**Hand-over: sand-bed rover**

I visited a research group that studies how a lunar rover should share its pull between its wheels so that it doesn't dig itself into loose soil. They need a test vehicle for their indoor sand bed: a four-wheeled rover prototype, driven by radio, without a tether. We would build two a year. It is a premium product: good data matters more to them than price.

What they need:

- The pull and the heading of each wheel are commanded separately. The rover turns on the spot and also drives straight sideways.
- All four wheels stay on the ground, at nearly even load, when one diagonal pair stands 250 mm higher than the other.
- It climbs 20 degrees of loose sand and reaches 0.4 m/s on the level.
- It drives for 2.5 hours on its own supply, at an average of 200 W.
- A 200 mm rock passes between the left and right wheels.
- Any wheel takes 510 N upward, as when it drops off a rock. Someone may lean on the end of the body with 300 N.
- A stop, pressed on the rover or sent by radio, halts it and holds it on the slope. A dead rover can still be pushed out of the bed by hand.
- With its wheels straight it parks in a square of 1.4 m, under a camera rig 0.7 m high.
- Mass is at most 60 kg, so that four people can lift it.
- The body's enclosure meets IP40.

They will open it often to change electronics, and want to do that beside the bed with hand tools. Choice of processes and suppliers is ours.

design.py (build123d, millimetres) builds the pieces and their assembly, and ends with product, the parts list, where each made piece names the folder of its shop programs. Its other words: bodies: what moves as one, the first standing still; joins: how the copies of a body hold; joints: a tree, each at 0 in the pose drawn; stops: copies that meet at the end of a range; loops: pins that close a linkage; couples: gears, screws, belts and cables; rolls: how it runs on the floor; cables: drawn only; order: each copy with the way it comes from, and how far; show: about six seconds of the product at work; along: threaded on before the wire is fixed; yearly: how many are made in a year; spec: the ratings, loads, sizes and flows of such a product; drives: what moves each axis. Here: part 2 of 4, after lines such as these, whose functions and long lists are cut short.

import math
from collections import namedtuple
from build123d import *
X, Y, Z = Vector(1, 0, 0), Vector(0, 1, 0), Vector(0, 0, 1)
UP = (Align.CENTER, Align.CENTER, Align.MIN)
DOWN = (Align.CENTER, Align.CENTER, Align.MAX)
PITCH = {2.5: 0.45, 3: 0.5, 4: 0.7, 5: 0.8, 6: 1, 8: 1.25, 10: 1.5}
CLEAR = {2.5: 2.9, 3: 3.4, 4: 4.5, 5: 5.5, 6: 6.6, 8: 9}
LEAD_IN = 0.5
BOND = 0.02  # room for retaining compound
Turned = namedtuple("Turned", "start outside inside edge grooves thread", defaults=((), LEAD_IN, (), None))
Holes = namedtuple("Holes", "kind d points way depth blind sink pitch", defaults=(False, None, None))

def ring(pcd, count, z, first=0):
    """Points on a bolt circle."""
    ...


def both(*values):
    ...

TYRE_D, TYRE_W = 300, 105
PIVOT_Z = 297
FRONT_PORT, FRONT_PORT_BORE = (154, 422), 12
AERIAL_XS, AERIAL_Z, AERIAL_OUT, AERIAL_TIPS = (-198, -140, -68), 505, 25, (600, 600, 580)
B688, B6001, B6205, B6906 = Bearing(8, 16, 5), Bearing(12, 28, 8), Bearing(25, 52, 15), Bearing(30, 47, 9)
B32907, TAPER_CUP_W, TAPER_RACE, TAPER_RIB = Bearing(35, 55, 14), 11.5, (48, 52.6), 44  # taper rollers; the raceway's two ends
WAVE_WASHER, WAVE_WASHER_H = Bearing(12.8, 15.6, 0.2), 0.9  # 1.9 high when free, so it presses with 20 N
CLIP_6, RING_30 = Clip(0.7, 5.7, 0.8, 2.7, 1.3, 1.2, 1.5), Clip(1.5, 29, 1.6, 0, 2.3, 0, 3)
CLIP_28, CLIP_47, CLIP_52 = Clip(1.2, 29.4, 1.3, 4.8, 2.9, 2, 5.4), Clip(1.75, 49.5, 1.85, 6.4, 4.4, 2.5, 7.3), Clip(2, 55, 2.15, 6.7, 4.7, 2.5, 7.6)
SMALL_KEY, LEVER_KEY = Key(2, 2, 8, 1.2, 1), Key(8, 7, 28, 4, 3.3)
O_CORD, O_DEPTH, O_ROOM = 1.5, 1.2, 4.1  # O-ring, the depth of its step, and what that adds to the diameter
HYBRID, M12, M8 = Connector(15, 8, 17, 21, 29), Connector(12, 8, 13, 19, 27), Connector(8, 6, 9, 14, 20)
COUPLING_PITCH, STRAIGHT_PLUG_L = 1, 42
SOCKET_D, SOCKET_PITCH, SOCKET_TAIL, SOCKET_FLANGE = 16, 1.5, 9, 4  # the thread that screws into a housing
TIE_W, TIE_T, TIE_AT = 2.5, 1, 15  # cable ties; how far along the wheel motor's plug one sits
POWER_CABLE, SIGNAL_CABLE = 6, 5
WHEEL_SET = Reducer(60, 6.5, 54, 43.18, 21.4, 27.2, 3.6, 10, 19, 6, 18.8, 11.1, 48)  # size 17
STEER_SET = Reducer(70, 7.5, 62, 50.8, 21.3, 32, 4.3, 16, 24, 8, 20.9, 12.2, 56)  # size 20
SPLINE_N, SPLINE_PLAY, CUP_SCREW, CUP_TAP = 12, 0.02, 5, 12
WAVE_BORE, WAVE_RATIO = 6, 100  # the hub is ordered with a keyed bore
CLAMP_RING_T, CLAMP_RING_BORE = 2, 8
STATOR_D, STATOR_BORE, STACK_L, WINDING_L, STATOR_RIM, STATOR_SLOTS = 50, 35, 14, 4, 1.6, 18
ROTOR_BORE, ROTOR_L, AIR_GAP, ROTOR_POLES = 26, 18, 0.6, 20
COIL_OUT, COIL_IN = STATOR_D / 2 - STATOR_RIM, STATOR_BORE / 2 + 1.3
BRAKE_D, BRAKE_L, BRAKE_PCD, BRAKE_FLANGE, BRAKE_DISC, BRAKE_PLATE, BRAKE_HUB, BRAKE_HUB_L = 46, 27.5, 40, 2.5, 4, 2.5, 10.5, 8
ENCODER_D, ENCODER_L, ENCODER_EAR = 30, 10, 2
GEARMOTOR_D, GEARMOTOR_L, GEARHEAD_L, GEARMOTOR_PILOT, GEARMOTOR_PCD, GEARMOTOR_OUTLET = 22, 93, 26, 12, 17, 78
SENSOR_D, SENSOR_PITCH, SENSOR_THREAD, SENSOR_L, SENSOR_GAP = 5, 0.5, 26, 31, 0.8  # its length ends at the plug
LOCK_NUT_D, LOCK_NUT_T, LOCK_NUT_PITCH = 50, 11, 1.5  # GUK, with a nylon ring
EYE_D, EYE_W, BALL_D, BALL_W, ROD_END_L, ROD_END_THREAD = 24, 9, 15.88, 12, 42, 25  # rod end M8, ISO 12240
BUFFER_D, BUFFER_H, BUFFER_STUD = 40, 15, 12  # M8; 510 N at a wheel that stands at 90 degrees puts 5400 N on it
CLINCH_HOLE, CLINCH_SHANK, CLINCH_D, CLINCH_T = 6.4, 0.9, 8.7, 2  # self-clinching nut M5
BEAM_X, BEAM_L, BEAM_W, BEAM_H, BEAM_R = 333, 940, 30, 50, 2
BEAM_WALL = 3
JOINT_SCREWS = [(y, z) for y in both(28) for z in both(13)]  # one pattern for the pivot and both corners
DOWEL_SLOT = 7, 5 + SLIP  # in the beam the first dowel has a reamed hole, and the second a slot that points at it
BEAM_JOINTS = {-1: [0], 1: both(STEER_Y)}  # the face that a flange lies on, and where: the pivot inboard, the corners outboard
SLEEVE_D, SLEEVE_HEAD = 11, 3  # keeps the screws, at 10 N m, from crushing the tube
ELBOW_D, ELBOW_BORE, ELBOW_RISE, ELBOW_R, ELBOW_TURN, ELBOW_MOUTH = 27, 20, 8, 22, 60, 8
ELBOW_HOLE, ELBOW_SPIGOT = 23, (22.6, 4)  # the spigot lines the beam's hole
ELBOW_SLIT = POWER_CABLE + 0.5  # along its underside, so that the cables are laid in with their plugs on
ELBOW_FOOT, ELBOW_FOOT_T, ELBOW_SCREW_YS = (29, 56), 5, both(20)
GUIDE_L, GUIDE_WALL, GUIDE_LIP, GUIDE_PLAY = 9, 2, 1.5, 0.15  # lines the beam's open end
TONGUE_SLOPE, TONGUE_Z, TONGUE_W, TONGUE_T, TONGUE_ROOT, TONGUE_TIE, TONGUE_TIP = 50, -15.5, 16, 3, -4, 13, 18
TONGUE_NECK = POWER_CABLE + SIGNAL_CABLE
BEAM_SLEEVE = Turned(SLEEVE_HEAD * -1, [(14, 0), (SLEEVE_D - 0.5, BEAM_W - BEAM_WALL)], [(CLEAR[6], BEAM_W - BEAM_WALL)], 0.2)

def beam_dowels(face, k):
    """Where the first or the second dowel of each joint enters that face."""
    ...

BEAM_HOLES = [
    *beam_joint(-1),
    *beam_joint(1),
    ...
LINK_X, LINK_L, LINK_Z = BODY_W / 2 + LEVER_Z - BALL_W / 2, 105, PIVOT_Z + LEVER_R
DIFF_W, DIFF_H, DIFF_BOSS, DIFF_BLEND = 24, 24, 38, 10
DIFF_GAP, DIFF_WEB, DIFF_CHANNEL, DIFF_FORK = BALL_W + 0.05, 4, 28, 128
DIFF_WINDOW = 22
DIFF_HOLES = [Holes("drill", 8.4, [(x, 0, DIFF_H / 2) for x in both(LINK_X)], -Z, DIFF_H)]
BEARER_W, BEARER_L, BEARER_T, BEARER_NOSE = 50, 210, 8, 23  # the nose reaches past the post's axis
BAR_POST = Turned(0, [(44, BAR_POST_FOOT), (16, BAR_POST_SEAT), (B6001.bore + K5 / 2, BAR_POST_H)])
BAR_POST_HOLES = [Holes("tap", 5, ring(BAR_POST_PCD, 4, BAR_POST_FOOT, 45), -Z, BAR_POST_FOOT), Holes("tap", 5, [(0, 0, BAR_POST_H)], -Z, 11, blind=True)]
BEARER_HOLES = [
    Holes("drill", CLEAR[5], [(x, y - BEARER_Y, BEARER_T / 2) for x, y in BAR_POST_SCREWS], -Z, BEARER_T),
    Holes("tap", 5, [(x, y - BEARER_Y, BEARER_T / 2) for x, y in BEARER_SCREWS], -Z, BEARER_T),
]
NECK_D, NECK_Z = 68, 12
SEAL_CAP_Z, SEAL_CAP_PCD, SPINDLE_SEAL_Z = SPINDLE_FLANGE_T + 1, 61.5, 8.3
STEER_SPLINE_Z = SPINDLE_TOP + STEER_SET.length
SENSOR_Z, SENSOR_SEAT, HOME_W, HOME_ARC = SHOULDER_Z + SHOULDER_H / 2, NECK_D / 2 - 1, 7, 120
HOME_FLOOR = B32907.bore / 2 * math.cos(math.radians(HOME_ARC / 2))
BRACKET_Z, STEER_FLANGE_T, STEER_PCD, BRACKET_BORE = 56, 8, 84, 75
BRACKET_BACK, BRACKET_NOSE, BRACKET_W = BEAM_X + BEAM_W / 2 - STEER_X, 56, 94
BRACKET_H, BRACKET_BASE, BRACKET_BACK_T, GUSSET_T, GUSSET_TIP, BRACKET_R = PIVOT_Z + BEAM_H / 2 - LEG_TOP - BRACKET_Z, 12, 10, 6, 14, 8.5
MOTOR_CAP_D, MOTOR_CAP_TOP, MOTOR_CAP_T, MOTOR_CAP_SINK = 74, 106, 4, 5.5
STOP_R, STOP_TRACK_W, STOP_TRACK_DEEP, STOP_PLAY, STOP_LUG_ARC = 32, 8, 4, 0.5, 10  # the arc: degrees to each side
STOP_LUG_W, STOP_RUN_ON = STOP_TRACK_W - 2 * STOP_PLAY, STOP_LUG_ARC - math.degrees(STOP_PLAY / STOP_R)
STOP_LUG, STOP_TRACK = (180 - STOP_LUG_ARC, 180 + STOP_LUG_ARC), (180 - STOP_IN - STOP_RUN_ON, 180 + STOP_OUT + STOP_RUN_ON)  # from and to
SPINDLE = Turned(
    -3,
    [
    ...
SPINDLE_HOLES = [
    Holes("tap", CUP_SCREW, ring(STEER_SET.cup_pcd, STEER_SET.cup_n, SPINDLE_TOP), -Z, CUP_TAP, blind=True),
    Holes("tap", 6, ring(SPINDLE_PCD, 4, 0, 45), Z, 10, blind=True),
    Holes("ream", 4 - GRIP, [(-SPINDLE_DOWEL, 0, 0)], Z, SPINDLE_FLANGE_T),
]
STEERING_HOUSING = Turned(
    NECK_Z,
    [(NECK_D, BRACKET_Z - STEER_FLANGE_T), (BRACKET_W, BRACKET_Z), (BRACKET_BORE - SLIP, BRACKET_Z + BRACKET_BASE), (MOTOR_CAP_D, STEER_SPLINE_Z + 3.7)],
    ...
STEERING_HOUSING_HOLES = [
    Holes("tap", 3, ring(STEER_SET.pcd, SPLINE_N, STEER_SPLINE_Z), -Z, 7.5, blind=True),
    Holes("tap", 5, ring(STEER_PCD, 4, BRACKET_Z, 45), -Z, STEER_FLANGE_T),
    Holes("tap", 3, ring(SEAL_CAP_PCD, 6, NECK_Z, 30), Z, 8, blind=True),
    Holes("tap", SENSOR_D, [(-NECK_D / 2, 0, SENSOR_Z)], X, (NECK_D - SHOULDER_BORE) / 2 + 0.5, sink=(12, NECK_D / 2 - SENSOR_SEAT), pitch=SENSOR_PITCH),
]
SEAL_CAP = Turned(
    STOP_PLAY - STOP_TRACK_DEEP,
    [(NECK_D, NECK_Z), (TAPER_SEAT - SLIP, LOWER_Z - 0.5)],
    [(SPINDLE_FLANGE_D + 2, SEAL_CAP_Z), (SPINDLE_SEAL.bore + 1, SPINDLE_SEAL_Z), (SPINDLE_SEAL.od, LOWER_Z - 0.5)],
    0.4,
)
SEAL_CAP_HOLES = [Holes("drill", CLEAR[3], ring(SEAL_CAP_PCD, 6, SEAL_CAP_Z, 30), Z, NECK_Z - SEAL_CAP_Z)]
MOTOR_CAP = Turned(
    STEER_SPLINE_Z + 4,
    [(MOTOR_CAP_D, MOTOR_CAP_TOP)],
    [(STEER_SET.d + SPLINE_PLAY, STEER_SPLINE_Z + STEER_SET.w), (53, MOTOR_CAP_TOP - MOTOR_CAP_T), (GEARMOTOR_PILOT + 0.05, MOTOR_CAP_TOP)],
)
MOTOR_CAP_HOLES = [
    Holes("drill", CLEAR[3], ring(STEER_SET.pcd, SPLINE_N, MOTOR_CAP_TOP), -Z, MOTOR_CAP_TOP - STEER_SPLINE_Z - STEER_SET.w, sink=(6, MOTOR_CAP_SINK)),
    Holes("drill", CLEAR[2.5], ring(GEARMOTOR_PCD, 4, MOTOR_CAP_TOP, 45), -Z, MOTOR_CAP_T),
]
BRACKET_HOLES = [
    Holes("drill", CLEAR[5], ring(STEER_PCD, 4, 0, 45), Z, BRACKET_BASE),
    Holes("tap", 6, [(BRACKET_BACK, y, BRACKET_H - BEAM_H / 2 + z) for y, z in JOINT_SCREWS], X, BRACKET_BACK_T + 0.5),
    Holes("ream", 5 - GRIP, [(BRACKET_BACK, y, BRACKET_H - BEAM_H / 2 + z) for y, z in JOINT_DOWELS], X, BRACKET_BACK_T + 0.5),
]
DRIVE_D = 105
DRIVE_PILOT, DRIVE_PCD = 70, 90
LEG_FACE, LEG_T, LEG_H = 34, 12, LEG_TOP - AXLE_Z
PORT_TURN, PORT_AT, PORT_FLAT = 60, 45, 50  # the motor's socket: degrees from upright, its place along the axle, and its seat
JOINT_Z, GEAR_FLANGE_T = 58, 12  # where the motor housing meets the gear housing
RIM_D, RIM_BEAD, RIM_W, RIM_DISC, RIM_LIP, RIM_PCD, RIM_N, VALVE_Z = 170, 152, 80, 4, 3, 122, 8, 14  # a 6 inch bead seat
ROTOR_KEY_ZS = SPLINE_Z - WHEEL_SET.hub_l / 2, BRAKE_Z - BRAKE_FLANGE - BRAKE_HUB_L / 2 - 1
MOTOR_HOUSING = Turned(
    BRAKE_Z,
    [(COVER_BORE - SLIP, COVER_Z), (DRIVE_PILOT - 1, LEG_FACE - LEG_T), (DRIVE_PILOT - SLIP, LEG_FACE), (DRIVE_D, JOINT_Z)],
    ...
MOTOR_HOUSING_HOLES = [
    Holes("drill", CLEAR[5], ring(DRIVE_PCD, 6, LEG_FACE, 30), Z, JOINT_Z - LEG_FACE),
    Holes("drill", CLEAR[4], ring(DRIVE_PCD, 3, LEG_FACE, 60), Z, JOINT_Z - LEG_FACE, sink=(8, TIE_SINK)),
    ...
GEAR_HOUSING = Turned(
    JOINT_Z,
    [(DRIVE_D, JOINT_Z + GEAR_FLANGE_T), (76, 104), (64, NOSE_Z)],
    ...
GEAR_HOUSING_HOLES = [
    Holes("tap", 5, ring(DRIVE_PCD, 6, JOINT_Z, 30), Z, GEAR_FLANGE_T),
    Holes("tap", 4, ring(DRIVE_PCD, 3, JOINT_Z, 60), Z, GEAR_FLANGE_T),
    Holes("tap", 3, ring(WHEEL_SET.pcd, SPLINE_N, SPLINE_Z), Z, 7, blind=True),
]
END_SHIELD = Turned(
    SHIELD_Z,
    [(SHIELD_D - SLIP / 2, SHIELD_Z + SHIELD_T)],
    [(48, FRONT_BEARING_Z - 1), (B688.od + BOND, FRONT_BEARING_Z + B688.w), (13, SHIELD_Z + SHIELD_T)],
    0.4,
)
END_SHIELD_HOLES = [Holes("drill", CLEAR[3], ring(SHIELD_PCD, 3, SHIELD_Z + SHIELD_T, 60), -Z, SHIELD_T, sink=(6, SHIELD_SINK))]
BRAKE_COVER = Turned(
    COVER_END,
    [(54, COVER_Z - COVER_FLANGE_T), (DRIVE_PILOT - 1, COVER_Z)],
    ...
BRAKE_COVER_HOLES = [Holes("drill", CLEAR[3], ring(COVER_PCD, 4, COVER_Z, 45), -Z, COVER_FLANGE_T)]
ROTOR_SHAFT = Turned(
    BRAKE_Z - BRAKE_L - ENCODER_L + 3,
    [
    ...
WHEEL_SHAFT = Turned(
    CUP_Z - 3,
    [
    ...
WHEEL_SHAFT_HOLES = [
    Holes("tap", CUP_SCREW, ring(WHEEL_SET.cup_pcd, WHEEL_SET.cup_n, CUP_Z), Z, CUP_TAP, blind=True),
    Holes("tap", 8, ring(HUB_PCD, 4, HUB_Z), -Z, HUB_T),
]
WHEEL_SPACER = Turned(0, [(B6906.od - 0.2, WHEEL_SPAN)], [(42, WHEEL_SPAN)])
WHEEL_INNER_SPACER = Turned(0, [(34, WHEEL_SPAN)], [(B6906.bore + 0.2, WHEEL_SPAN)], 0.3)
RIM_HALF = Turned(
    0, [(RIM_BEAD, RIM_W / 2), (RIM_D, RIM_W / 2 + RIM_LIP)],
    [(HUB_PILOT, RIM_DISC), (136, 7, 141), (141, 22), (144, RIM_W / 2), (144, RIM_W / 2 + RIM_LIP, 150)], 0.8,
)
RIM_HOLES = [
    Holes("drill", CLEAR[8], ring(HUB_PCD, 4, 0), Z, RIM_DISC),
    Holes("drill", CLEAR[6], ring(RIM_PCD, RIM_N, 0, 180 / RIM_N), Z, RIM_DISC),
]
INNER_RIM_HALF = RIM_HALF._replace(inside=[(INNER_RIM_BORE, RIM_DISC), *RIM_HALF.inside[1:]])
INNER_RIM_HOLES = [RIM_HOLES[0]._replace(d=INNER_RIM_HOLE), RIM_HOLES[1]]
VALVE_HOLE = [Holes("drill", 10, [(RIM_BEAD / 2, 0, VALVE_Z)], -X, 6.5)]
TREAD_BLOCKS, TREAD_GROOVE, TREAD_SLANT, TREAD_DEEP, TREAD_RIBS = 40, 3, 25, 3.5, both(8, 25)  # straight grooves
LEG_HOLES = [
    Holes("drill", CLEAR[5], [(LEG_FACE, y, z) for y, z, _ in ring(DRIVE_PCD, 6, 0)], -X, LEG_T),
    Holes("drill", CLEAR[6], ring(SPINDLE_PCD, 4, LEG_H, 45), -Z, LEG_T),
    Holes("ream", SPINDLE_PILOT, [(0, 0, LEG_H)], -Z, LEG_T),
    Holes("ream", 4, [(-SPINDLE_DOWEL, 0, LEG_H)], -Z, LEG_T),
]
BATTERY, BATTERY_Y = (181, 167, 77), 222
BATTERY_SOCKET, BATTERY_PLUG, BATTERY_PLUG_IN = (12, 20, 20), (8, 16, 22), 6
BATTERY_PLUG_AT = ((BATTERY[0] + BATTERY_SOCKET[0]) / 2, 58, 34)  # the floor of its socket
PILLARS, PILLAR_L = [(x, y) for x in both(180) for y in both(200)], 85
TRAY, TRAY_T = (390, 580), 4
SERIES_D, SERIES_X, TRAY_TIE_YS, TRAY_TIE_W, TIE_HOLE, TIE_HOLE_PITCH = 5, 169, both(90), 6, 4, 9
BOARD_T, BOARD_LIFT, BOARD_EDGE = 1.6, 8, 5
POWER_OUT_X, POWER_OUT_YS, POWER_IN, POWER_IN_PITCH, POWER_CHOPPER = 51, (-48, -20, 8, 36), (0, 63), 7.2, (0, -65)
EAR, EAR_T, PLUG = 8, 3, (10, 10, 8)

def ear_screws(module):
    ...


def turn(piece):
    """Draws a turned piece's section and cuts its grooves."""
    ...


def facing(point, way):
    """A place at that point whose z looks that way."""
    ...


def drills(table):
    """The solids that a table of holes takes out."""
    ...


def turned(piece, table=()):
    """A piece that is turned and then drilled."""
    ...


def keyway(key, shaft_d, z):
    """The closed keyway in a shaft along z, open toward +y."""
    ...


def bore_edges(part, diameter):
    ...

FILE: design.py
def make_differential_bar():
    length = 2 * LINK_X + DIFF_W
    with BuildPart() as part:
        with BuildSketch() as plan:
            SlotOverall(length, DIFF_W)
            Circle(DIFF_BOSS / 2)
            fillet([v for v in plan.vertices() if abs(v.X) < DIFF_BOSS / 2 and abs(abs(v.Y) - DIFF_W / 2) < 1e-6], DIFF_BLEND)
        extrude(amount=DIFF_H / 2, both=True)
        Hole(DIFF_WINDOW / 2)
        with Locations((0, 0, B6001.w)):
            Cylinder(B6001.od / 2, DIFF_H, align=DOWN, mode=Mode.SUBTRACT)
        chamfer(bore_edges(part, B6001.od).sort_by(Axis.Z)[0], LEAD_IN)
        with Locations((0, 0, -B6001.w)):
            Cylinder(CLIP_28.groove / 2, CLIP_28.slot, align=DOWN, mode=Mode.SUBTRACT)
        for start, floor in ((DIFF_CHANNEL, DIFF_W / 2 - DIFF_WEB), (DIFF_FORK, DIFF_W)):  # the channel, and the forks at its ends
            with BuildSketch(Plane.XZ.offset(-floor)):
                with Locations(*[(x, 0) for x in both(start + LINK_X / 2)]):
                    SlotOverall(LINK_X, DIFF_GAP)
            extrude(amount=2 * DIFF_W, mode=Mode.SUBTRACT)
        add(drills(DIFF_HOLES), mode=Mode.SUBTRACT)
    return part.part


def make_post_bearer():
    with BuildPart() as part:
        Box(BEARER_W, BEARER_L, BEARER_T)
        add(drills(BEARER_HOLES), mode=Mode.SUBTRACT)
    return part.part


def make_bar_post():
    return turned(BAR_POST, BAR_POST_HOLES)


# ================================================================ beams
def make_beam():
    with BuildPart() as part:
        with BuildSketch(Plane.XZ):
            RectangleRounded(BEAM_W, BEAM_H, BEAM_R)
            Rectangle(BEAM_W - 2 * BEAM_WALL, BEAM_H - 2 * BEAM_WALL, mode=Mode.SUBTRACT)
        extrude(amount=BEAM_L / 2, both=True)
        add(drills(BEAM_HOLES), mode=Mode.SUBTRACT)
        for face in BEAM_JOINTS:
            with BuildSketch(*[Plane(p, Y, face * X) for p in beam_dowels(face, 1)]):
                SlotOverall(*DOWEL_SLOT)
            extrude(amount=-BEAM_WALL, mode=Mode.SUBTRACT)
    return part.part


def make_beam_sleeve():
    return turned(BEAM_SLEEVE)


TONGUE = Pos(0, TONGUE_Z, 0) * Rot(TONGUE_SLOPE, 0, 0)  # z runs down its top face


def make_cable_guide():
    """Its lip keeps the drive's cables off the sawn edge, its tongue takes their pull, and their plugs pass over that. The beam ends on z = 0, and y is up."""
    w, h = (size - 2 * BEAM_WALL - 2 * GUIDE_PLAY for size in (BEAM_W, BEAM_H))
    with BuildPart() as part:
        with BuildSketch():
            RectangleRounded(BEAM_W, BEAM_H, BEAM_R)
        extrude(amount=GUIDE_LIP)
        with BuildSketch():
            RectangleRounded(w, h, 1)
        extrude(amount=-GUIDE_L)
        chamfer(part.edges().group_by(Axis.Z)[0], LEAD_IN)
        with BuildSketch():
            RectangleRounded(w - 2 * GUIDE_WALL, h - 2 * GUIDE_WALL, 3)
        extrude(amount=GUIDE_L, both=True, mode=Mode.SUBTRACT)
        fillet(part.faces().sort_by(Axis.Z)[-1].inner_wires()[0].edges(), GUIDE_WALL)
        with Locations(TONGUE * Pos(0, 0, TONGUE_ROOT)):
            Box(TONGUE_W, TONGUE_T, TONGUE_TIP - TONGUE_ROOT, align=(Align.CENTER, Align.MAX, Align.MIN))
        with Locations((0, -h / 2, 0)):  # the tongue's root
            Box(TONGUE_W, h / 2 + TONGUE_Z - 0.5, TONGUE_T, align=(Align.CENTER, Align.MIN, Align.MAX))
        with Locations(*[TONGUE * Pos(x, 0, TONGUE_TIE) for x in both((TONGUE_NECK + TONGUE_W) / 2)]):  # notches for the tie
            Box(TONGUE_W, 2 * TONGUE_T, TIE_W + 0.5, mode=Mode.SUBTRACT)
    return part.part


def make_harness_elbow():
    with BuildPart() as part:
        with BuildLine(Plane.XZ) as path:
            rise = Line((0, 0), (0, ELBOW_RISE))
            bend = JernArc(rise @ 1, rise % 1, ELBOW_R, ELBOW_TURN)
            PolarLine(bend @ 1, ELBOW_MOUTH, 90 + ELBOW_TURN)
        with BuildSketch():
            RectangleRounded(*ELBOW_FOOT, 8)
            with Locations(*[(0, y) for y in ELBOW_SCREW_YS]):
                Circle(CLEAR[3] / 2, mode=Mode.SUBTRACT)
        extrude(amount=ELBOW_FOOT_T)
        for d, mode in ((ELBOW_D, Mode.ADD), (ELBOW_BORE, Mode.SUBTRACT)):
            with BuildSketch():
                Circle(d / 2)
            sweep(path=path.wire(), mode=mode)
        Cylinder(ELBOW_SPIGOT[0] / 2, ELBOW_SPIGOT[1], align=DOWN)
        Cylinder(ELBOW_BORE / 2, ELBOW_SPIGOT[1], align=DOWN, mode=Mode.SUBTRACT)
        with BuildSketch(Plane.XZ):
            Polygon((0, -ELBOW_SPIGOT[1]), (0, ELBOW_RISE), (-ELBOW_R, ELBOW_RISE + 1.3 * ELBOW_R), (-2 * ELBOW_R, -ELBOW_SPIGOT[1]), align=None)
        extrude(amount=ELBOW_SLIT / 2, both=True, mode=Mode.SUBTRACT)
    return part.part


# ================================================================ steering
def make_corner_bracket():
    back = BRACKET_BACK + BRACKET_BACK_T
    with BuildPart() as part:
        with BuildSketch(Plane.XZ):
            Polygon((BRACKET_BACK, 0), (BRACKET_NOSE, 0), (BRACKET_NOSE, GUSSET_TIP), (back, BRACKET_H), (BRACKET_BACK, BRACKET_H), align=None)
        extrude(amount=BRACKET_W / 2, both=True)
        with BuildSketch(Plane.XY.offset(BRACKET_BASE)):  # between the gussets
            with Locations((back, 0)):
                RectangleRounded(2 * BRACKET_W, BRACKET_W - 2 * GUSSET_T, BRACKET_R, align=(Align.MIN, Align.CENTER))
        extrude(amount=BRACKET_H, mode=Mode.SUBTRACT)
        Hole(BRACKET_BORE / 2)
        chamfer(bore_edges(part, BRACKET_BORE).sort_by(Axis.Z)[0], LEAD_IN)
        add(drills(BRACKET_HOLES), mode=Mode.SUBTRACT)
    return part.part


def make_steering_housing():
    return turned(STEERING_HOUSING, STEERING_HOUSING_HOLES)


def make_spindle():
    with BuildPart() as part:
        revolve(turn(SPINDLE), Axis.Z)
        add(drills(SPINDLE_HOLES), mode=Mode.SUBTRACT)
        with Locations(Rot(0, 0, -HOME_ARC / 2) * Pos(-HOME_FLOOR, 0, SENSOR_Z)):  # the home flat
            Box(B32907.bore, B32907.bore, HOME_W, align=(Align.MAX, Align.CENTER, Align.CENTER), mode=Mode.SUBTRACT)
    return part.part


def stop_arc(ends, width):
    """The plan of the stop lug, or of its track."""
    with BuildSketch() as plan:
        SlotArc(CenterArc((0, 0), STOP_R, ends[0], ends[1] - ends[0]), width)
    return plan.sketch


def make_seal_cap():
    with BuildPart() as part:
        revolve(turn(SEAL_CAP), Axis.Z)
        with BuildSketch(Plane.XY.offset(SEAL_CAP_Z)):  # of the turned skirt only the stop lug stays
            Circle(NECK_D)
            add(stop_arc(STOP_LUG, STOP_LUG_W), mode=Mode.SUBTRACT)
        extrude(amount=SEAL_CAP.start - SEAL_CAP_Z, mode=Mode.SUBTRACT)
        add(drills(SEAL_CAP_HOLES), mode=Mode.SUBTRACT)
    return part.part


def make_motor_cap():
    return turned(MOTOR_CAP, MOTOR_CAP_HOLES)


def cup_holes(size, t):
    return [Holes("drill", CLEAR[CUP_SCREW], ring(size.cup_pcd, size.cup_n, t), -Z, t)]


def clamp_ring(size):
    """Keeps the screws' heads off the cup's thin floor."""
    return turned(Turned(0, [(size.boss, CLAMP_RING_T)], [(CLAMP_RING_BORE, CLAMP_RING_T)], 0), cup_holes(size, CLAMP_RING_T))


def make_clamp_ring():
    return clamp_ring(WHEEL_SET)


def make_steering_clamp_ring():
    return clamp_ring(STEER_SET)


def make_leg():
    """For the front left and the rear right corner."""
    radius = DRIVE_D / 2
    lean = math.atan2(LEG_H, LEG_FACE) - math.acos(radius / math.hypot(LEG_FACE, LEG_H))  # where the flanks touch the round
    flank = radius * math.cos(lean), radius * math.sin(lean)
    with BuildPart() as part:
        with BuildSketch(Plane.YZ.offset(LEG_FACE)):  # the plate that carries the drive
            with BuildLine():
                Polyline(flank, (LEG_FACE, LEG_H), (-LEG_FACE, LEG_H), (-flank[0], flank[1]))
                ThreePointArc((-flank[0], flank[1]), (0, -radius), flank)
            make_face()
            Circle(DRIVE_PILOT / 2, mode=Mode.SUBTRACT)
        extrude(amount=-LEG_T)
        chamfer(bore_edges(part, DRIVE_PILOT).sort_by(Axis.X)[-1], LEAD_IN)
        with BuildSketch(Plane.XY.offset(LEG_H)):  # the shelf under the spindle
            Circle(LEG_FACE)
            Rectangle(LEG_FACE, 2 * LEG_FACE, align=(Align.MIN, Align.CENTER))
        extrude(amount=-LEG_T)
        with BuildSketch(Plane.XY.offset(LEG_H)):  # the stop lug's track
            add(stop_arc(STOP_TRACK, STOP_TRACK_W))
        extrude(amount=-STOP_TRACK_DEEP, mode=Mode.SUBTRACT)
        add(drills(LEG_HOLES), mode=Mode.SUBTRACT)
    return part.part


def make_mirrored_leg():
    with BuildPart() as part:
        add(make_leg())
        mirror(about=Plane.XZ, mode=Mode.REPLACE)
    return part.part


# ================================================================ wheel drive
def make_motor_housing():
    with BuildPart() as part:
        revolve(turn(MOTOR_HOUSING), Axis.Z)
        with Locations((PORT_FLAT, 0, 0)):  # the socket's seat
            Box(DRIVE_D, DRIVE_D, JOINT_Z, align=(Align.MIN, Align.CENTER, Align.MIN), mode=Mode.SUBTRACT)
        add(drills(MOTOR_HOUSING_HOLES), mode=Mode.SUBTRACT)
    return part.part


def make_gear_housing():
    return turned(GEAR_HOUSING, GEAR_HOUSING_HOLES)


def make_end_shield():
    return turned(END_SHIELD, END_SHIELD_HOLES)


def make_brake_cover():
    return turned(BRAKE_COVER, BRAKE_COVER_HOLES)


def make_rotor_shaft():
    with BuildPart() as part:
        revolve(turn(ROTOR_SHAFT), Axis.Z)
        add([keyway(SMALL_KEY, WAVE_BORE, z) for z in ROTOR_KEY_ZS], mode=Mode.SUBTRACT)
    return part.part


def make_wheel_shaft():
    return turned(WHEEL_SHAFT, WHEEL_SHAFT_HOLES)


def make_wheel_spacer():
    return turned(WHEEL_SPACER)


def make_wheel_inner_spacer():
    return turned(WHEEL_INNER_SPACER)


def make_rim_half():
    return turned(RIM_HALF, RIM_HOLES + VALVE_HOLE)


def make_inner_rim_half():
    return turned(INNER_RIM_HALF, INNER_RIM_HOLES)


# ================================================================ bought: wheels
TYRE_SIDE = [(RIM_D / 2, RIM_W / 2), (112, TYRE_W / 2), (139, 46), (145.5, 36), (TYRE_D / 2, 0)]  # radius, half width
TYRE_LINING = [(RIM_D / 2 + 2, 32), (112, TYRE_W / 2 - 6), (134, 40), (138, 33), (TYRE_D / 2 - 9, 0)]


def carcass(side, bead, shrink=0):
    """A tyre's section from bead to bead, on x = radius."""
    top = [(r - shrink * (k > 1), w - shrink * (k < 4)) for k, (r, w) in enumerate(side)]
    low = [(r, -w) for r, w in top]
    with BuildSketch(Plane.XZ) as section:
        with BuildLine():
            for points in (top, low):
                ThreePointArc(*points[:3])
                RadiusArc(points[2], points[3], math.copysign(16, points[2][1]))
            ThreePointArc(top[3], top[4], low[3])
            Polyline(top[0], (bead + 1, top[0][1]), (bead, top[0][1] - 1), (bead, low[0][1] + 1), (bead + 1, low[0][1]), low[0])
        make_face()
    return section.sketch


def make_tyre():
    crown = TYRE_D / 2
    with BuildPart() as part:
        revolve(carcass(TYRE_SIDE, RIM_BEAD / 2), Axis.Z)
        revolve(carcass(TYRE_LINING, RIM_BEAD / 2 - 2), Axis.Z, mode=Mode.SUBTRACT)
        with BuildSketch(Plane.XZ):  # grooves between the ribs
            for w in TREAD_RIBS:
                with Locations((crown - TREAD_DEEP - abs(w) / 15, w)):
                    Rectangle(2 * TREAD_DEEP, TREAD_GROOVE, align=(Align.MIN, Align.CENTER))
        revolve(axis=Axis.Z, mode=Mode.SUBTRACT)
        slants = [
            Rot(0, 0, (side + 1) * 90 / TREAD_BLOCKS) * Pos(crown + 1.5, 0, side * 32) * Rot(0, -side * 9, 0) * Rot(TREAD_SLANT, 0, 0) for side in (1, -1)
        ]
        with PolarLocations(0, TREAD_BLOCKS), Locations(*slants):  # cross grooves, staggered
            Box(14, TREAD_GROOVE, 52, mode=Mode.SUBTRACT)
    return part.part


def make_inner_tube():
    stem = RIM_PCD / 2 + 2
    with BuildPart() as part:
        revolve(carcass(TYRE_LINING, RIM_BEAD / 2 + 0.1, 0.1), Axis.Z)
        revolve(carcass(TYRE_LINING, RIM_BEAD / 2 + 1.6, 1.6), Axis.Z, mode=Mode.SUBTRACT)
        with Locations(facing((stem - 4, 0, VALVE_Z), X)):  # bent car valve
            Cylinder(4, RIM_BEAD / 2 + 1 - stem + 4, align=UP)
        with Locations((stem, 0, VALVE_Z)):
            Cylinder(3.5, 20, align=UP)
    return part.part


# ================================================================ bought: reducer, motors, brake, sensors
def make_circular_spline(size):
    with BuildPart() as part:
        Cylinder(size.d / 2, size.w, align=UP)
        chamfer(part.edges().filter_by(GeomType.CIRCLE), 0.6)
        Hole(0.501 * size.teeth)  # the fine teeth are smooth faces
        with PolarLocations(size.pcd / 2, SPLINE_N):
            Hole(3.5 / 2)
    return part.part


def make_flexspline(size):
    r, t, boss, floor = 0.4965 * size.teeth, 0.5, size.boss / 2, -size.length
    with BuildPart() as part:
        with BuildSketch(Plane.XZ):
            Polygon(
                (size.bore / 2, floor), (boss, floor), (boss, floor + t / 2), (r - 4 * t, floor + t / 2), (r - t / 2, floor + 4 * t),
                (r - t / 2, -t), (r, 0), (r, size.w), (r - 1.5 * t, size.w), (r - 1.5 * t, floor + 4.5 * t),
                (r - 4.5 * t, floor + 1.5 * t), (boss, floor + 1.5 * t), (boss, floor + size.boss_t), (size.bore / 2, floor + size.boss_t), align=None,
            )
        revolve(axis=Axis.Z)
        with PolarLocations(size.cup_pcd / 2, size.cup_n):
            Hole(CLEAR[CUP_SCREW] / 2)
    return part.part


def hub_bore(length):
    """The keyed bore of a hub on a motor shaft."""
    with BuildPart() as bore:
        Cylinder(WAVE_BORE / 2, length, align=UP)
        Box(SMALL_KEY.b, WAVE_BORE / 2 + SMALL_KEY.hub, length, align=(Align.CENTER, Align.MIN, Align.MIN))
    return bore.part


def make_wave_generator(size):
    balls = 0.41 * size.teeth
    with BuildPart() as part:
        Cylinder(0.475 * size.teeth, size.w - 0.3, align=UP)
        with BuildSketch(Plane.XY.offset(size.w)):  # the gap between the races of its thin bearing
            Circle(balls + 1.2)
            Circle(balls - 1.2, mode=Mode.SUBTRACT)
        extrude(amount=-size.w / 2, mode=Mode.SUBTRACT)
        Cylinder(size.hub / 2, size.hub_l, align=UP)
        add(hub_bore(size.hub_l), mode=Mode.SUBTRACT)
    return part.part


def make_stator():
    with BuildPart() as part:
        Cylinder(STATOR_D / 2, STACK_L, align=UP)
        Hole(STATOR_BORE / 2)
        with PolarLocations(STATOR_BORE / 2, STATOR_SLOTS):
            Box(2.4, 1.2, STACK_L, align=UP, mode=Mode.SUBTRACT)
    return part.part


def make_windings():
    with BuildPart() as part:
        with Locations((0, 0, -WINDING_L), (0, 0, STACK_L)):
            Cylinder(COIL_OUT, WINDING_L, align=UP)
        Hole(COIL_IN)
        ends = part.edges().filter_by(GeomType.CIRCLE).group_by(Axis.Z)
        chamfer(ends[0] + ends[-1], 0.3 * WINDING_L)
        with Locations((0, 0, -WINDING_L), (0, 0, STACK_L + WINDING_L)), PolarLocations((COIL_OUT + COIL_IN) / 2, STATOR_SLOTS):
            Box(COIL_OUT - COIL_IN + 2, 0.5 + STATOR_D / 150, 1.5 * WINDING_L, mode=Mode.SUBTRACT)  # between the coils
    return part.part


def make_hall_board():
    top, mid = STACK_L + WINDING_L, (COIL_OUT + COIL_IN) / 2
    with BuildPart() as part:
        with Locations((0, 0, top)):
            Cylinder(mid + 2, 1.2, align=UP)
            Cylinder(STATOR_BORE / 2 + 0.4, 1.2, align=UP, mode=Mode.SUBTRACT)
            Box(STATOR_D, STATOR_D, 9, align=(Align.MAX, Align.CENTER, Align.CENTER), mode=Mode.SUBTRACT)
        for k in (-1, 0, 1):
            with Locations(Rot(0, 0, 180 + (k + 0.5) * 360 / STATOR_SLOTS) * Pos(mid, 0, top)):
                Cylinder(0.7, 15, align=UP)  # a phase lead
            with Locations(Rot(0, 0, k * 240 / ROTOR_POLES) * Pos(STATOR_BORE / 2 + 0.65, 0, STACK_L + 0.2)):
                Box(1, 2.8, WINDING_L + 0.8, align=UP)  # a Hall sensor
        with Locations((mid, 0, top)), GridLocations(0, 1.4, 1, 5):
            Box(1.2, 1.2, 2.5, align=UP)  # the sensor leads' pads
    return part.part

def make_rotor():
    outer = STATOR_BORE / 2 - AIR_GAP
    with BuildPart() as part:
        with Locations((0, 0, STACK_L / 2)):
            Cylinder(outer, ROTOR_L)
            Cylinder(ROTOR_BORE / 2, ROTOR_L, mode=Mode.SUBTRACT)
            with PolarLocations(outer, ROTOR_POLES):
                Box(1.1 * (outer - ROTOR_BORE / 2), 0.5, ROTOR_L, mode=Mode.SUBTRACT)  # between the magnets
    return part.part


def make_brake_body():
    coil = BRAKE_FLANGE + BRAKE_DISC + BRAKE_PLATE + 0.1
    with BuildPart() as part:
        Cylinder(BRAKE_D / 2, BRAKE_L, align=UP)
        chamfer(part.edges().group_by(Axis.Z)[-1], 0.5)
        with Locations((0, 0, BRAKE_FLANGE)):
            Cylinder(BRAKE_D, coil - BRAKE_FLANGE, align=UP, mode=Mode.SUBTRACT)
        with PolarLocations(BRAKE_PCD / 2, 3, 90):
            Cylinder(2.5, coil, align=UP)  # spacer sleeves
            Hole(1.6)
        Hole(BRAKE_HUB / 2 + 0.5)
    return part.part


def make_brake_armature():
    with BuildPart() as part:
        with Locations((0, 0, BRAKE_FLANGE + BRAKE_DISC)):
            Cylinder(BRAKE_D / 2 - 0.5, BRAKE_PLATE, align=UP)
        Hole(BRAKE_HUB / 2 + 0.5)
        with PolarLocations(BRAKE_PCD / 2, 3, 90):
            Hole(2.7)
    return part.part


def make_brake_disc():
    with BuildPart() as part:
        with Locations((0, 0, BRAKE_FLANGE)):
            Cylinder(BRAKE_PCD / 2 - 3.5, BRAKE_DISC, align=UP)
            Cylinder(BRAKE_HUB / 2, BRAKE_HUB_L, align=UP)
        add(hub_bore(BRAKE_L), rotation=(0, 0, 180), mode=Mode.SUBTRACT)
    return part.part


def make_encoder_body():
    with BuildPart() as part:
        Cylinder(BRAKE_D / 2, ENCODER_EAR, align=UP)
        Cylinder(ENCODER_D / 2, ENCODER_L, align=UP)
        chamfer(part.edges().group_by(Axis.Z)[-1], 1)
        Cylinder(10, ENCODER_L - 2, align=UP, mode=Mode.SUBTRACT)
        with PolarLocations(BRAKE_PCD / 2, 3, 90):
            Hole(1.6)
    return part.part


def make_encoder_disc():
    with BuildPart() as part:
        with Locations((0, 0, 1)):
            Cylinder(9.5, ENCODER_L - 4, align=UP)
        Hole((WAVE_BORE + BOND) / 2)
    return part.part


def make_gearmotor_case():
    with BuildPart() as part:
        gearhead = [(GEARMOTOR_PILOT, 0), (GEARMOTOR_D, GEARHEAD_L), (GEARMOTOR_D - 1, GEARHEAD_L + 1)]
        motor = [(GEARMOTOR_D, GEARMOTOR_L - 26), (GEARMOTOR_D - 1, GEARMOTOR_L - 25)]
        brake_and_encoder = [(GEARMOTOR_D, GEARMOTOR_L - 8), (14, GEARMOTOR_L)]
        add(turned(Turned(-2, gearhead + motor + brake_and_encoder, [(8.2, 6), (0, GEARMOTOR_L)], 0.4)))
        with PolarLocations(GEARMOTOR_PCD / 2, 4, 45):
            Cylinder(1.25, 5, align=UP, mode=Mode.SUBTRACT)
        with Locations(facing((GEARMOTOR_D / 2 - 2, 0, GEARMOTOR_OUTLET), X)):  # the cable's sleeve
            Cylinder(4, 5, align=UP)
    return part.part


def make_gearmotor_shaft():
    end = STEER_SPLINE_Z - MOTOR_CAP_TOP  # the wave generator's far face
    with BuildPart() as part:
        add(turned(Turned(end - 2.5, [(WAVE_BORE - 0.01, end + STEER_SET.hub_l), (8, 5.9)], edge=0.3, grooves=[(CLIP_6.groove, end - CLIP_6.slot, end)])))
        add(keyway(SMALL_KEY, WAVE_BORE, end + STEER_SET.hub_l / 2), mode=Mode.SUBTRACT)
    return part.part


def make_home_sensor():
    return turned(Turned(0, [(SENSOR_D, SENSOR_THREAD), (M8.body, SENSOR_L), (M8.thread, SENSOR_L + M8.reach)], edge=0.3))


# ================================================================ bought: machine elements
def land(size):
    return size.bore + 0.32 * (size.od - size.bore)


def raceway(size, play=0):
    """The section of the groove in a ball bearing's inner ring, or of the balls in it; rectangular."""
    with BuildSketch(Plane.XZ) as section:
        with Locations((land(size) / 2, size.w / 2)):
            Rectangle(size.w / 4 - 8 * play, size.w / 3 - play)
    return section.sketch


def make_inner_ring(size):
    with BuildPart() as part:
        revolve(turn(Turned(0, [(land(size), size.w)], [(size.bore, size.w)], 0.3)), Axis.Z)
        revolve(raceway(size), Axis.Z, mode=Mode.SUBTRACT)
    return part.part


def make_outer_ring(size):
    race = size.od - 0.25 * (size.od - size.bore)
    with BuildPart() as part:  # in one with its balls and both seals
        revolve(turn(Turned(0, [(size.od, size.w)], [(race, 0.4), (land(size) + 0.6, size.w - 0.4), (race, size.w)], 0.3)), Axis.Z)
        revolve(raceway(size, 0.05), Axis.Z)
    return part.part


def make_taper_cup():
    """Its thick end lies on z = 0."""
    return turned(Turned(0, [(B32907.od, TAPER_CUP_W)], [(TAPER_RACE[0], TAPER_CUP_W, TAPER_RACE[1])], 0.3))


def make_taper_cone():
    rollers = [(TAPER_RIB - 4, 0.5), (TAPER_RACE[0], TAPER_CUP_W, TAPER_RACE[1] - 0.1)]  # in one with the ring
    return turned(Turned(0, [*rollers, (TAPER_RIB, B32907.w)], [(B32907.bore, B32907.w)], 0.3))


def make_wave_washer():
    wave, angles = (WAVE_WASHER_H - WAVE_WASHER.w) / 2, [math.radians(a) for a in range(0, 360, 10)]
    with BuildLine() as rims:
        for d in (WAVE_WASHER.bore, WAVE_WASHER.od):
            Spline(*[(d / 2 * math.cos(a), d / 2 * math.sin(a), wave * (1 + math.cos(3 * a))) for a in angles], periodic=True)
    with BuildPart() as part:
        extrude(Face.make_surface_from_curves(*rims.edges()), WAVE_WASHER.w, Z)
    return part.part


def make_lip_seal(size):
    """The air side lies on z = 0."""
    r, h, w = size.bore / 2, (size.od - size.bore) / 2, size.w
    case = [(0.9, 0), (1, 0.1), (1, 0.9), (0.93, 1), (0.76, 1), (0.72, 0.95), (0.72, 0.28)]
    lip = [(0.3, 0.28), (0.25, 0.42), (0.36, 0.6), (0.36, 0.88), (0.23, 0.95), (0, 0.72), (0.2, 0.28), (0, 0.1), (0, 0.04), (0.22, 0)]
    with BuildPart() as part:
        with BuildSketch(Plane.XZ):
            Polygon(*[(r + a * h, b * w) for a, b in case], *[(r + a * w, b * w) for a, b in lip], align=None)
        revolve(axis=Axis.Z)
    return part.part


def make_o_ring(bore):
    with BuildPart() as part:
        Torus((bore + O_CORD) / 2, O_CORD / 2)
    return part.part


def make_circlip(clip, outward):
    """outward: 1 on a shaft, -1 in a bore."""
    seat = clip.groove / 2
    eyes = seat + outward * clip.lug / 2
    across = clip.gap / 2 + clip.hole
    lugs = [(x, -math.sqrt(eyes**2 - across**2)) for x in both(across)]
    with BuildPart() as part:
        with BuildSketch():
            Circle(seat + 2 * clip.lug)
            with Locations((0, outward * 0.2 * clip.b)):
                Circle(seat + outward * 0.8 * clip.b, mode=Mode.INTERSECT if outward > 0 else Mode.SUBTRACT)
            with Locations(*lugs):
                Circle(0.52 * clip.lug)
                Circle(clip.hole / 2, mode=Mode.SUBTRACT)
            Circle(seat, mode=Mode.SUBTRACT if outward > 0 else Mode.INTERSECT)
            Rectangle(clip.gap, 2 * clip.groove, align=(Align.CENTER, Align.MAX), mode=Mode.SUBTRACT)
        extrude(amount=clip.t)
    return part.part


def make_snap_ring(clip):
    with BuildPart() as part:
        Cylinder(clip.groove / 2 + clip.b, clip.t, align=UP)
        Hole(clip.groove / 2)
        Box(clip.gap, clip.groove, clip.t, align=(Align.CENTER, Align.MAX, Align.MIN), mode=Mode.SUBTRACT)
    return part.part


def make_key(key):
    with BuildPart() as part:
        with BuildSketch():
            SlotOverall(key.l, key.b)
        extrude(amount=key.h)
    return part.part


def make_lock_nut():
    with BuildPart() as part:
        add(turned(Turned(0, [(TAPER_RIB, 2, LOCK_NUT_D), (LOCK_NUT_D, LOCK_NUT_T - 3), (TAPER_RIB, LOCK_NUT_T)], [(B32907.bore, LOCK_NUT_T)])))
        with PolarLocations(LOCK_NUT_D / 2, 4):
            Box(4, 5, LOCK_NUT_T, align=UP, mode=Mode.SUBTRACT)
    return part.part


def make_rod_end():
    neck, pitch = -(BALL_D + EYE_D) / 4, PITCH[8]
    with BuildPart() as part:
        Cylinder(EYE_D / 2, EYE_W, rotation=(90, 0, 0))
        fillet(part.edges().filter_by(GeomType.CIRCLE), 0.15 * EYE_W)
        with BuildSketch(Plane.XZ):
            Polygon(
                (0, neck), (4.64, neck), (4.48, -EYE_D / 2 - pitch), (4, ROD_END_THREAD - ROD_END_L), (4, pitch - ROD_END_L),
                (4 - 0.7 * pitch, -ROD_END_L), (0, -ROD_END_L), align=None,
            )
        revolve(axis=Axis.Z)
        with Locations(*[(0, y, 0) for y in both(EYE_W / 2)]):
            Cylinder(0.35 * BALL_D + 0.15 * EYE_D, 0.1 * EYE_W, rotation=(90, 0, 0), mode=Mode.SUBTRACT)  # the race lies below the eye's faces
        Sphere(BALL_D / 2 + 0.03, mode=Mode.SUBTRACT)
    return part.part


def make_rod_end_ball():
    with BuildPart() as part:
        Sphere(BALL_D / 2)
        Box(BALL_D, BALL_W, BALL_D, mode=Mode.INTERSECT)
        Cylinder(4, BALL_W, rotation=(90, 0, 0), mode=Mode.SUBTRACT)
    return part.part


def make_buffer():
    return turned(Turned(-BUFFER_STUD, [(8, 0), (BUFFER_D, BUFFER_H)]))  # rubber, plate and stud in one


def make_grommet(hole, bore, flange, t, lip):
    """The panel's outer face lies on z = 0."""
    with BuildPart() as part:
        with Locations((0, 0, 0), (0, 0, -t - lip)):
            Cylinder(flange / 2, lip, align=UP)
        fillet(part.edges().filter_by(GeomType.CIRCLE), 0.4 * lip)
        Cylinder(hole / 2, t, align=DOWN)
        Hole(bore / 2)
        fillet(bore_edges(part, bore), 0.2 * lip)
    return part.part


def hexagon(across, height, bore=0):
    with BuildPart() as part:
        with BuildSketch():
            RegularPolygon(across / 2, 6, major_radius=False)
            if bore:
                Circle(bore / 2, mode=Mode.SUBTRACT)
        extrude(amount=height)
    return part.part


def make_socket(size):
    """Its flange seats on z = 0; the contacts are left out."""
    top = SOCKET_FLANGE + size.reach
    with BuildPart() as part:
        add(turned(Turned(-SOCKET_TAIL, [(SOCKET_D, SOCKET_FLANGE), (size.thread, top)], [(0, SOCKET_FLANGE), (size.thread - 3, top)])))
        add(hexagon(18, SOCKET_FLANGE))
        with Locations((size.thread / 2 - 1.5, 0, SOCKET_FLANGE)):  # the key
            Box(1.6, 1.2, size.reach - 1, align=UP)
    return part.part


def coupling_ring(size):
    with BuildPart() as part:
        add(turned(Turned(0, [(size.body + 2, size.reach + 2)], [(size.thread, size.reach + 1), (0, size.reach + 2)], 0.4)))
        with PolarLocations(size.body / 2 + 1, 16):
            Box(0.6, 0.6, size.reach + 2, rotation=(0, 0, 45), align=UP, mode=Mode.SUBTRACT)
    return part.part


def make_angled_plug(size):
    """The cable leaves along x."""
    radius = 0.6 * size.body
    with BuildPart() as part:
        add(coupling_ring(size))
        with BuildLine(Plane.XZ) as path:
            stem = Line((0, size.reach + 1), (0, size.bend - radius))
            bend = JernArc(stem @ 1, stem % 1, radius, -90)
            Line(bend @ 1, (size.arm, size.bend))
        with BuildSketch(Plane.XY.offset(size.reach + 1)):
            Circle(size.body / 2)
        sweep(path=path.wire())
        chamfer(part.faces().sort_by(Axis.X)[-1].edges(), size.body / 5)
    return part.part


def make_straight_plug(size):
    with BuildPart() as part:
        add(coupling_ring(size))
        add(turned(Turned(size.reach + 1, [(size.body, STRAIGHT_PLUG_L - 12), (size.body - 3, STRAIGHT_PLUG_L, size.body / 2)])))
    return part.part


def cable_tie(loop):
    """Drawn tight round that outline, with its head below."""
    with BuildPart() as part:
        with BuildSketch():
            offset(loop, TIE_T)
            with Locations((0, loop.bounding_box().min.Y - TIE_T / 2)):
                Rectangle(4.5, 3.5, align=(Align.CENTER, Align.MAX))
            add(loop, mode=Mode.SUBTRACT)
        extrude(amount=TIE_W / 2, both=True)
    return part.part


def make_guide_tie():
    with BuildSketch() as loop:
        with Locations((0, -TONGUE_T)):
            Rectangle(TONGUE_NECK, TONGUE_T + POWER_CABLE, align=(Align.CENTER, Align.MIN))
        fillet(loop.vertices().group_by(Axis.Y)[-1], SIGNAL_CABLE / 2)
    return cable_tie(loop.sketch)


def make_tray_tie():
    with BuildSketch() as loop:
        Rectangle(TRAY_TIE_W, TRAY_T + SERIES_D, align=(Align.CENTER, Align.MIN))
        fillet(loop.vertices().group_by(Axis.Y)[-1], SERIES_D / 2)
    return cable_tie(loop.sketch)


def make_plug_tie():
    large, small = HYBRID.body / 2, SIGNAL_CABLE / 2
    lean = math.asin((large - small) / (large + small))
    low, high = ((r * math.cos(lean), y + r * math.sin(lean)) for r, y in ((large, 0), (small, large + small)))
    with BuildSketch() as loop:
        with BuildLine():
            for (x, y), apex in ((low, -large), (high, large + 2 * small)):
                ThreePointArc((x, y), (0, apex), (-x, y))
            for side in (1, -1):
                Line((side * low[0], low[1]), (side * high[0], high[1]))
        make_face()
    return cable_tie(loop.sketch)


def make_blanking_plug():
    return turned(Turned(-8, [(FRONT_PORT_BORE + 0.6, 0), (FRONT_PORT_BORE + 2, 1.5)]))


# ================================================================ bought: fasteners
CAP_HEADS = {2.5: (4.5, 2), 3: (5.5, 2.5), 4: (7, 3), 5: (8.5, 4), 6: (10, 5), 8: (13, 6), 10: (16, 8)}  # ISO 4762: head, key
BUTTON_HEADS = {3: (5.7, 1.65, 2), 4: (7.6, 2.2, 2.5), 5: (9.5, 2.75, 3)}  # ISO 7380: head, height, key
THUMB_D, THUMB_H = 12, 18


def socket_screw(d, length, head, height, key):
    with BuildPart() as part:
        add(turned(Turned(-length, [(d, 0), *head], edge=0.1 * d)))
        with Locations((0, 0, 0.45 * height)):
            add(hexagon(key, height), mode=Mode.SUBTRACT)
    return part.part


def make_cap_screw(d, length):
    head, key = CAP_HEADS[d]
    return socket_screw(d, length, [(head, d)], d, key)


def make_button_screw(d, length):
    head, height, key = BUTTON_HEADS[d]
    return socket_screw(d, length, [(head, 0.4 * height, 0.9 * head), (0.9 * head, height, 0.42 * head)], height, key)


def make_thumb_screw():
    with BuildPart() as part:
        add(turned(Turned(-10, [(5, 0), (10, THUMB_H - 9), (THUMB_D, THUMB_H)])))
        with Locations((0, 0, THUMB_H)), PolarLocations(THUMB_D / 2, 18):
            Box(0.7, 0.7, 9, rotation=(0, 0, 45), align=DOWN, mode=Mode.SUBTRACT)
    return part.part


def make_nut(d, across, height, collar=0):
    with BuildPart() as part:
        add(hexagon(across, height))
        if collar:  # holds the nylon ring
            Cylinder(0.45 * across, height + collar, align=UP)
        Hole(d / 2)
    return part.part


def make_clinch_nut():
    return turned(Turned(-CLINCH_SHANK, [(CLINCH_HOLE, 0), (CLINCH_D, CLINCH_T)], [(5, CLINCH_T)], 0))


def make_washer(bore, od, t):
    return turned(Turned(0, [(od, t)], [(bore, t)], 0))


def make_dowel(d, length):
    return turned(Turned(0, [(d, length)], edge=0.1 * d))


def make_tray_pillar():
    with BuildPart() as part:
        add(hexagon(10, PILLAR_L))
        with Locations((0, 0, 0), (0, 0, PILLAR_L)):
            Cylinder(2.5, 24, mode=Mode.SUBTRACT)
    return part.part


def make_board_pillar():
    with BuildPart() as part:
        add(turned(Turned(0, [(6.5, BOARD_LIFT)], edge=0.44)))
        add(hexagon(5.5, BOARD_LIFT), rotation=(0, 0, 30), mode=Mode.INTERSECT)
        with Locations((0, 0, BOARD_LIFT)):
            Hole(1.5, 6)
        Cylinder(1.18, 0.75, align=DOWN)  # undercut
        with Locations((0, 0, -0.75)):
            Cylinder(1.5, 5.25, align=DOWN)
        chamfer(part.edges().group_by(Axis.Z)[0], 0.3)
    return part.part


# ================================================================ bought: electrics
PANEL_THREAD, PANEL_NUT_T, PANEL_NECK, AERIAL_THREAD, AERIAL_NUT_T, AERIAL_DEEP = 22, 6, 13, 6.35, 2, 12
STOP_DEEP, SWITCH_DEEP, LAMP_DEEP, SOCKET_DEEP, BUTTON_DEEP, POLE_GAP = 47, 40, 35, 22, 36, 12


def make_battery():
    with BuildPart() as part:
        Box(*BATTERY, align=UP)
        fillet(part.edges(), 3)
        with Locations(Pos(*BATTERY_PLUG_AT) * Pos(0, 0, BATTERY_PLUG_IN)):  # its socket
            Box(*BATTERY_SOCKET, align=DOWN)
        add(Pos(*BATTERY_PLUG_AT) * make_battery_plug(), mode=Mode.SUBTRACT)
    return part.part


def make_battery_plug():
    with BuildPart() as part:
        Box(*BATTERY_PLUG, align=UP)
        chamfer(part.edges().filter_by(Axis.Z).group_by(Axis.Y)[0], 2.5)  # the key
        with GridLocations(0, POWER_IN_PITCH, 1, 2):  # for the battery's two pins and the leads
            Hole(5.2 / 2)
    return part.part


def make_module(module):
    w, l, h = module.size
    with BuildPart() as part:
        Box(w, l, h, align=UP)
        chamfer(part.edges().group_by(Axis.Z)[-1], 1.5)
        Box(w, l + 2 * EAR, EAR_T, align=UP)
        with Locations(*ear_screws(module)):
            Hole(CLEAR[3] / 2)
        with Locations(*[(x, y, h) for x, y in module.plugs.values()]):
            Box(*PLUG, align=UP)
    return part.part


def panel_device(deep, *front):
    """A 22 mm device: its collar seats on z = 0 and its terminals lie behind the thread."""
    return turned(Turned(-deep, [(20, -PANEL_NECK), (PANEL_THREAD, 0), *front]))


def make_stop_button():
    return panel_device(STOP_DEEP, (29.5, 11), (18, 20), (40, 30), (40, 36, 32), (32, 39, 18))


def make_main_switch():
    with BuildPart() as part:
        add(panel_device(SWITCH_DEEP, (36, 6), (24, 12)))
        with Locations((0, 0, 12)):
            Box(34, 8, 14, align=UP)
    return part.part


def make_push_button():
    return panel_device(BUTTON_DEEP, (29.5, 11), (23, 12.5))


def make_lamp():
    return panel_device(LAMP_DEEP, (29.5, 4), (26, 12, 20))


def make_charging_socket():
    return panel_device(SOCKET_DEEP, (29.5, 3), (25, 14))


def make_aerial(tip):
    """A whip on an elbow: the bulkhead socket's flange seats on z = 0 and the whip rises along y."""
    with BuildPart() as part:
        add(turned(Turned(-AERIAL_DEEP, [(AERIAL_THREAD, 0), (10, AERIAL_OUT + 6)])))
        with Locations(facing((0, 0, AERIAL_OUT), Y)):
            add(turned(Turned(0, [(9, 20), (11, tip - AERIAL_Z - 4, 10), (10, tip - AERIAL_Z, 5)])))
    return part.part


# ================================================================ assembly
PLACES, BODIES, JOINS, CABLES = {}, {"chassis": []}, [], []
HOME, FLIP = Location(), Rot(180, 0, 0)
SET_PIECES = {
    WHEEL_SET: ("Flexspline", "Clamp ring", "Circular spline", "Wave generator"),
    STEER_SET: ("Steering flexspline", "Steering clamp ring", "Steering circular spline", "Steering wave generator"),
}


class Unit:
    """A sub-assembly: its frame in the rover, and the steps in which it is put together."""

    def __init__(self, name, frame, body):
        self.name, self.frame, self.body, self.steps = name, frame, body, []

    def point(self, *at):
        return list((self.frame * Pos(*at)).position)

    def way(self, way):
        return [round(v, 6) for v in (self.frame * Pos(way)).position - self.frame.position]

    def copy(self, piece, place, body=None):
        PLACES.setdefault(piece, []).append(self.frame * place)
        name = f"{piece}-{len(PLACES[piece])}"
        BODIES.setdefault(body or self.body, []).append(name)
        return name

    def step(self, names, way=None, travel=0, **words):
        self.steps.append({"put": names, **({"from": self.way(way), "travel": travel} if way else {}), **words})
        return names

    def put(self, piece, place=HOME, way=None, travel=0, body=None, **words):
        return self.step([self.copy(piece, place, body)], way, travel, **words)[0]

    def each(self, piece, points, way, travel=50, body=None):
        """Like pieces, mostly screws, that look along way and come from there."""
        return self.step([self.copy(piece, facing(p, way), body) for p in points], way, travel)

    def screws(self, piece, holes, through, body=None):
        """Screws in tapped holes, through so much of other pieces."""
        return self.each(piece, [Vector(p) - holes.way * through for p in holes.points], -holes.way, body=body)

    def bearing(self, number, z, way, travel, turning, fixed=None):
        return self.step(
            [self.copy(f"Bearing {number} inner ring", Pos(0, 0, z), turning), self.copy(f"Bearing {number} outer ring", Pos(0, 0, z), fixed)],
            way, travel,
        )

    def take(self, unit, way, travel):
        self.steps.append({"group": unit.name, "steps": unit.steps})
        self.step(["@" + unit.name], way, travel)


def join(how, host, *copies):
    JOINS.extend([copy, host, how] for copy in copies)


def lock(host, *screws):
    # medium thread locker on what turns or shakes; the other screws outside the body get it too, but aren't listed
    join("glue", host, *screws)


def key_place(key, shaft_d, z):
    return Location(Plane((0, shaft_d / 2 - key.shaft, z), Z, Y))


def flexspline(unit, size, seat, way, shaft, turning):
    """Screws the cup to its shaft and lays the circular spline on its seat; way looks toward the motor."""
    cup_name, ring_name, spline_name, _ = SET_PIECES[size]
    cup = unit.put(cup_name, seat, way, 60, turning)
    unit.put(ring_name, seat * Pos(0, 0, size.boss_t - size.length), way, 60, turning)
    heads = [(seat * Pos(p)).position for p in ring(size.cup_pcd, size.cup_n, size.boss_t + CLAMP_RING_T - size.length)]
    lock(shaft, *unit.each("Strong screw M5x16", heads, way, 60, turning))  # at 9 N m, six hold 77 N m by friction and eight 130
    unit.put(spline_name, seat, way, 40)
    return cup


def wave_generator(unit, size, seat, way, shaft, rotor):
    """Keys the wave generator to its shaft, from the side of the cup."""
    unit.put("Key 2x2x8", seat * key_place(SMALL_KEY, WAVE_BORE, size.hub_l / 2), (seat * Pos(Y)).position - seat.position, 10, rotor)
    generator = unit.put(SET_PIECES[size][-1], seat, way, 30, rotor)
    clip = unit.put("Circlip 6", seat * Pos(0, 0, -CLIP_6.t), way, 10, rotor)
    join("snap", shaft, clip)
    return generator


def beam_screws(unit, face, y0, body, sleeve="Beam sleeve", screw="Cap screw M6x45"):
    """Sleeves and screws of the joint on that face of the left beam."""
    points = [Vector(BEAM_X - face * BEAM_W / 2, y0 + y, PIVOT_Z + z) for y, z in JOINT_SCREWS]
    unit.step([unit.copy(sleeve, facing(p, face * X), body) for p in points], -face * X, 35)
    unit.each(screw, [p - face * X * SLEEVE_HEAD for p in points], -face * X, body=body)
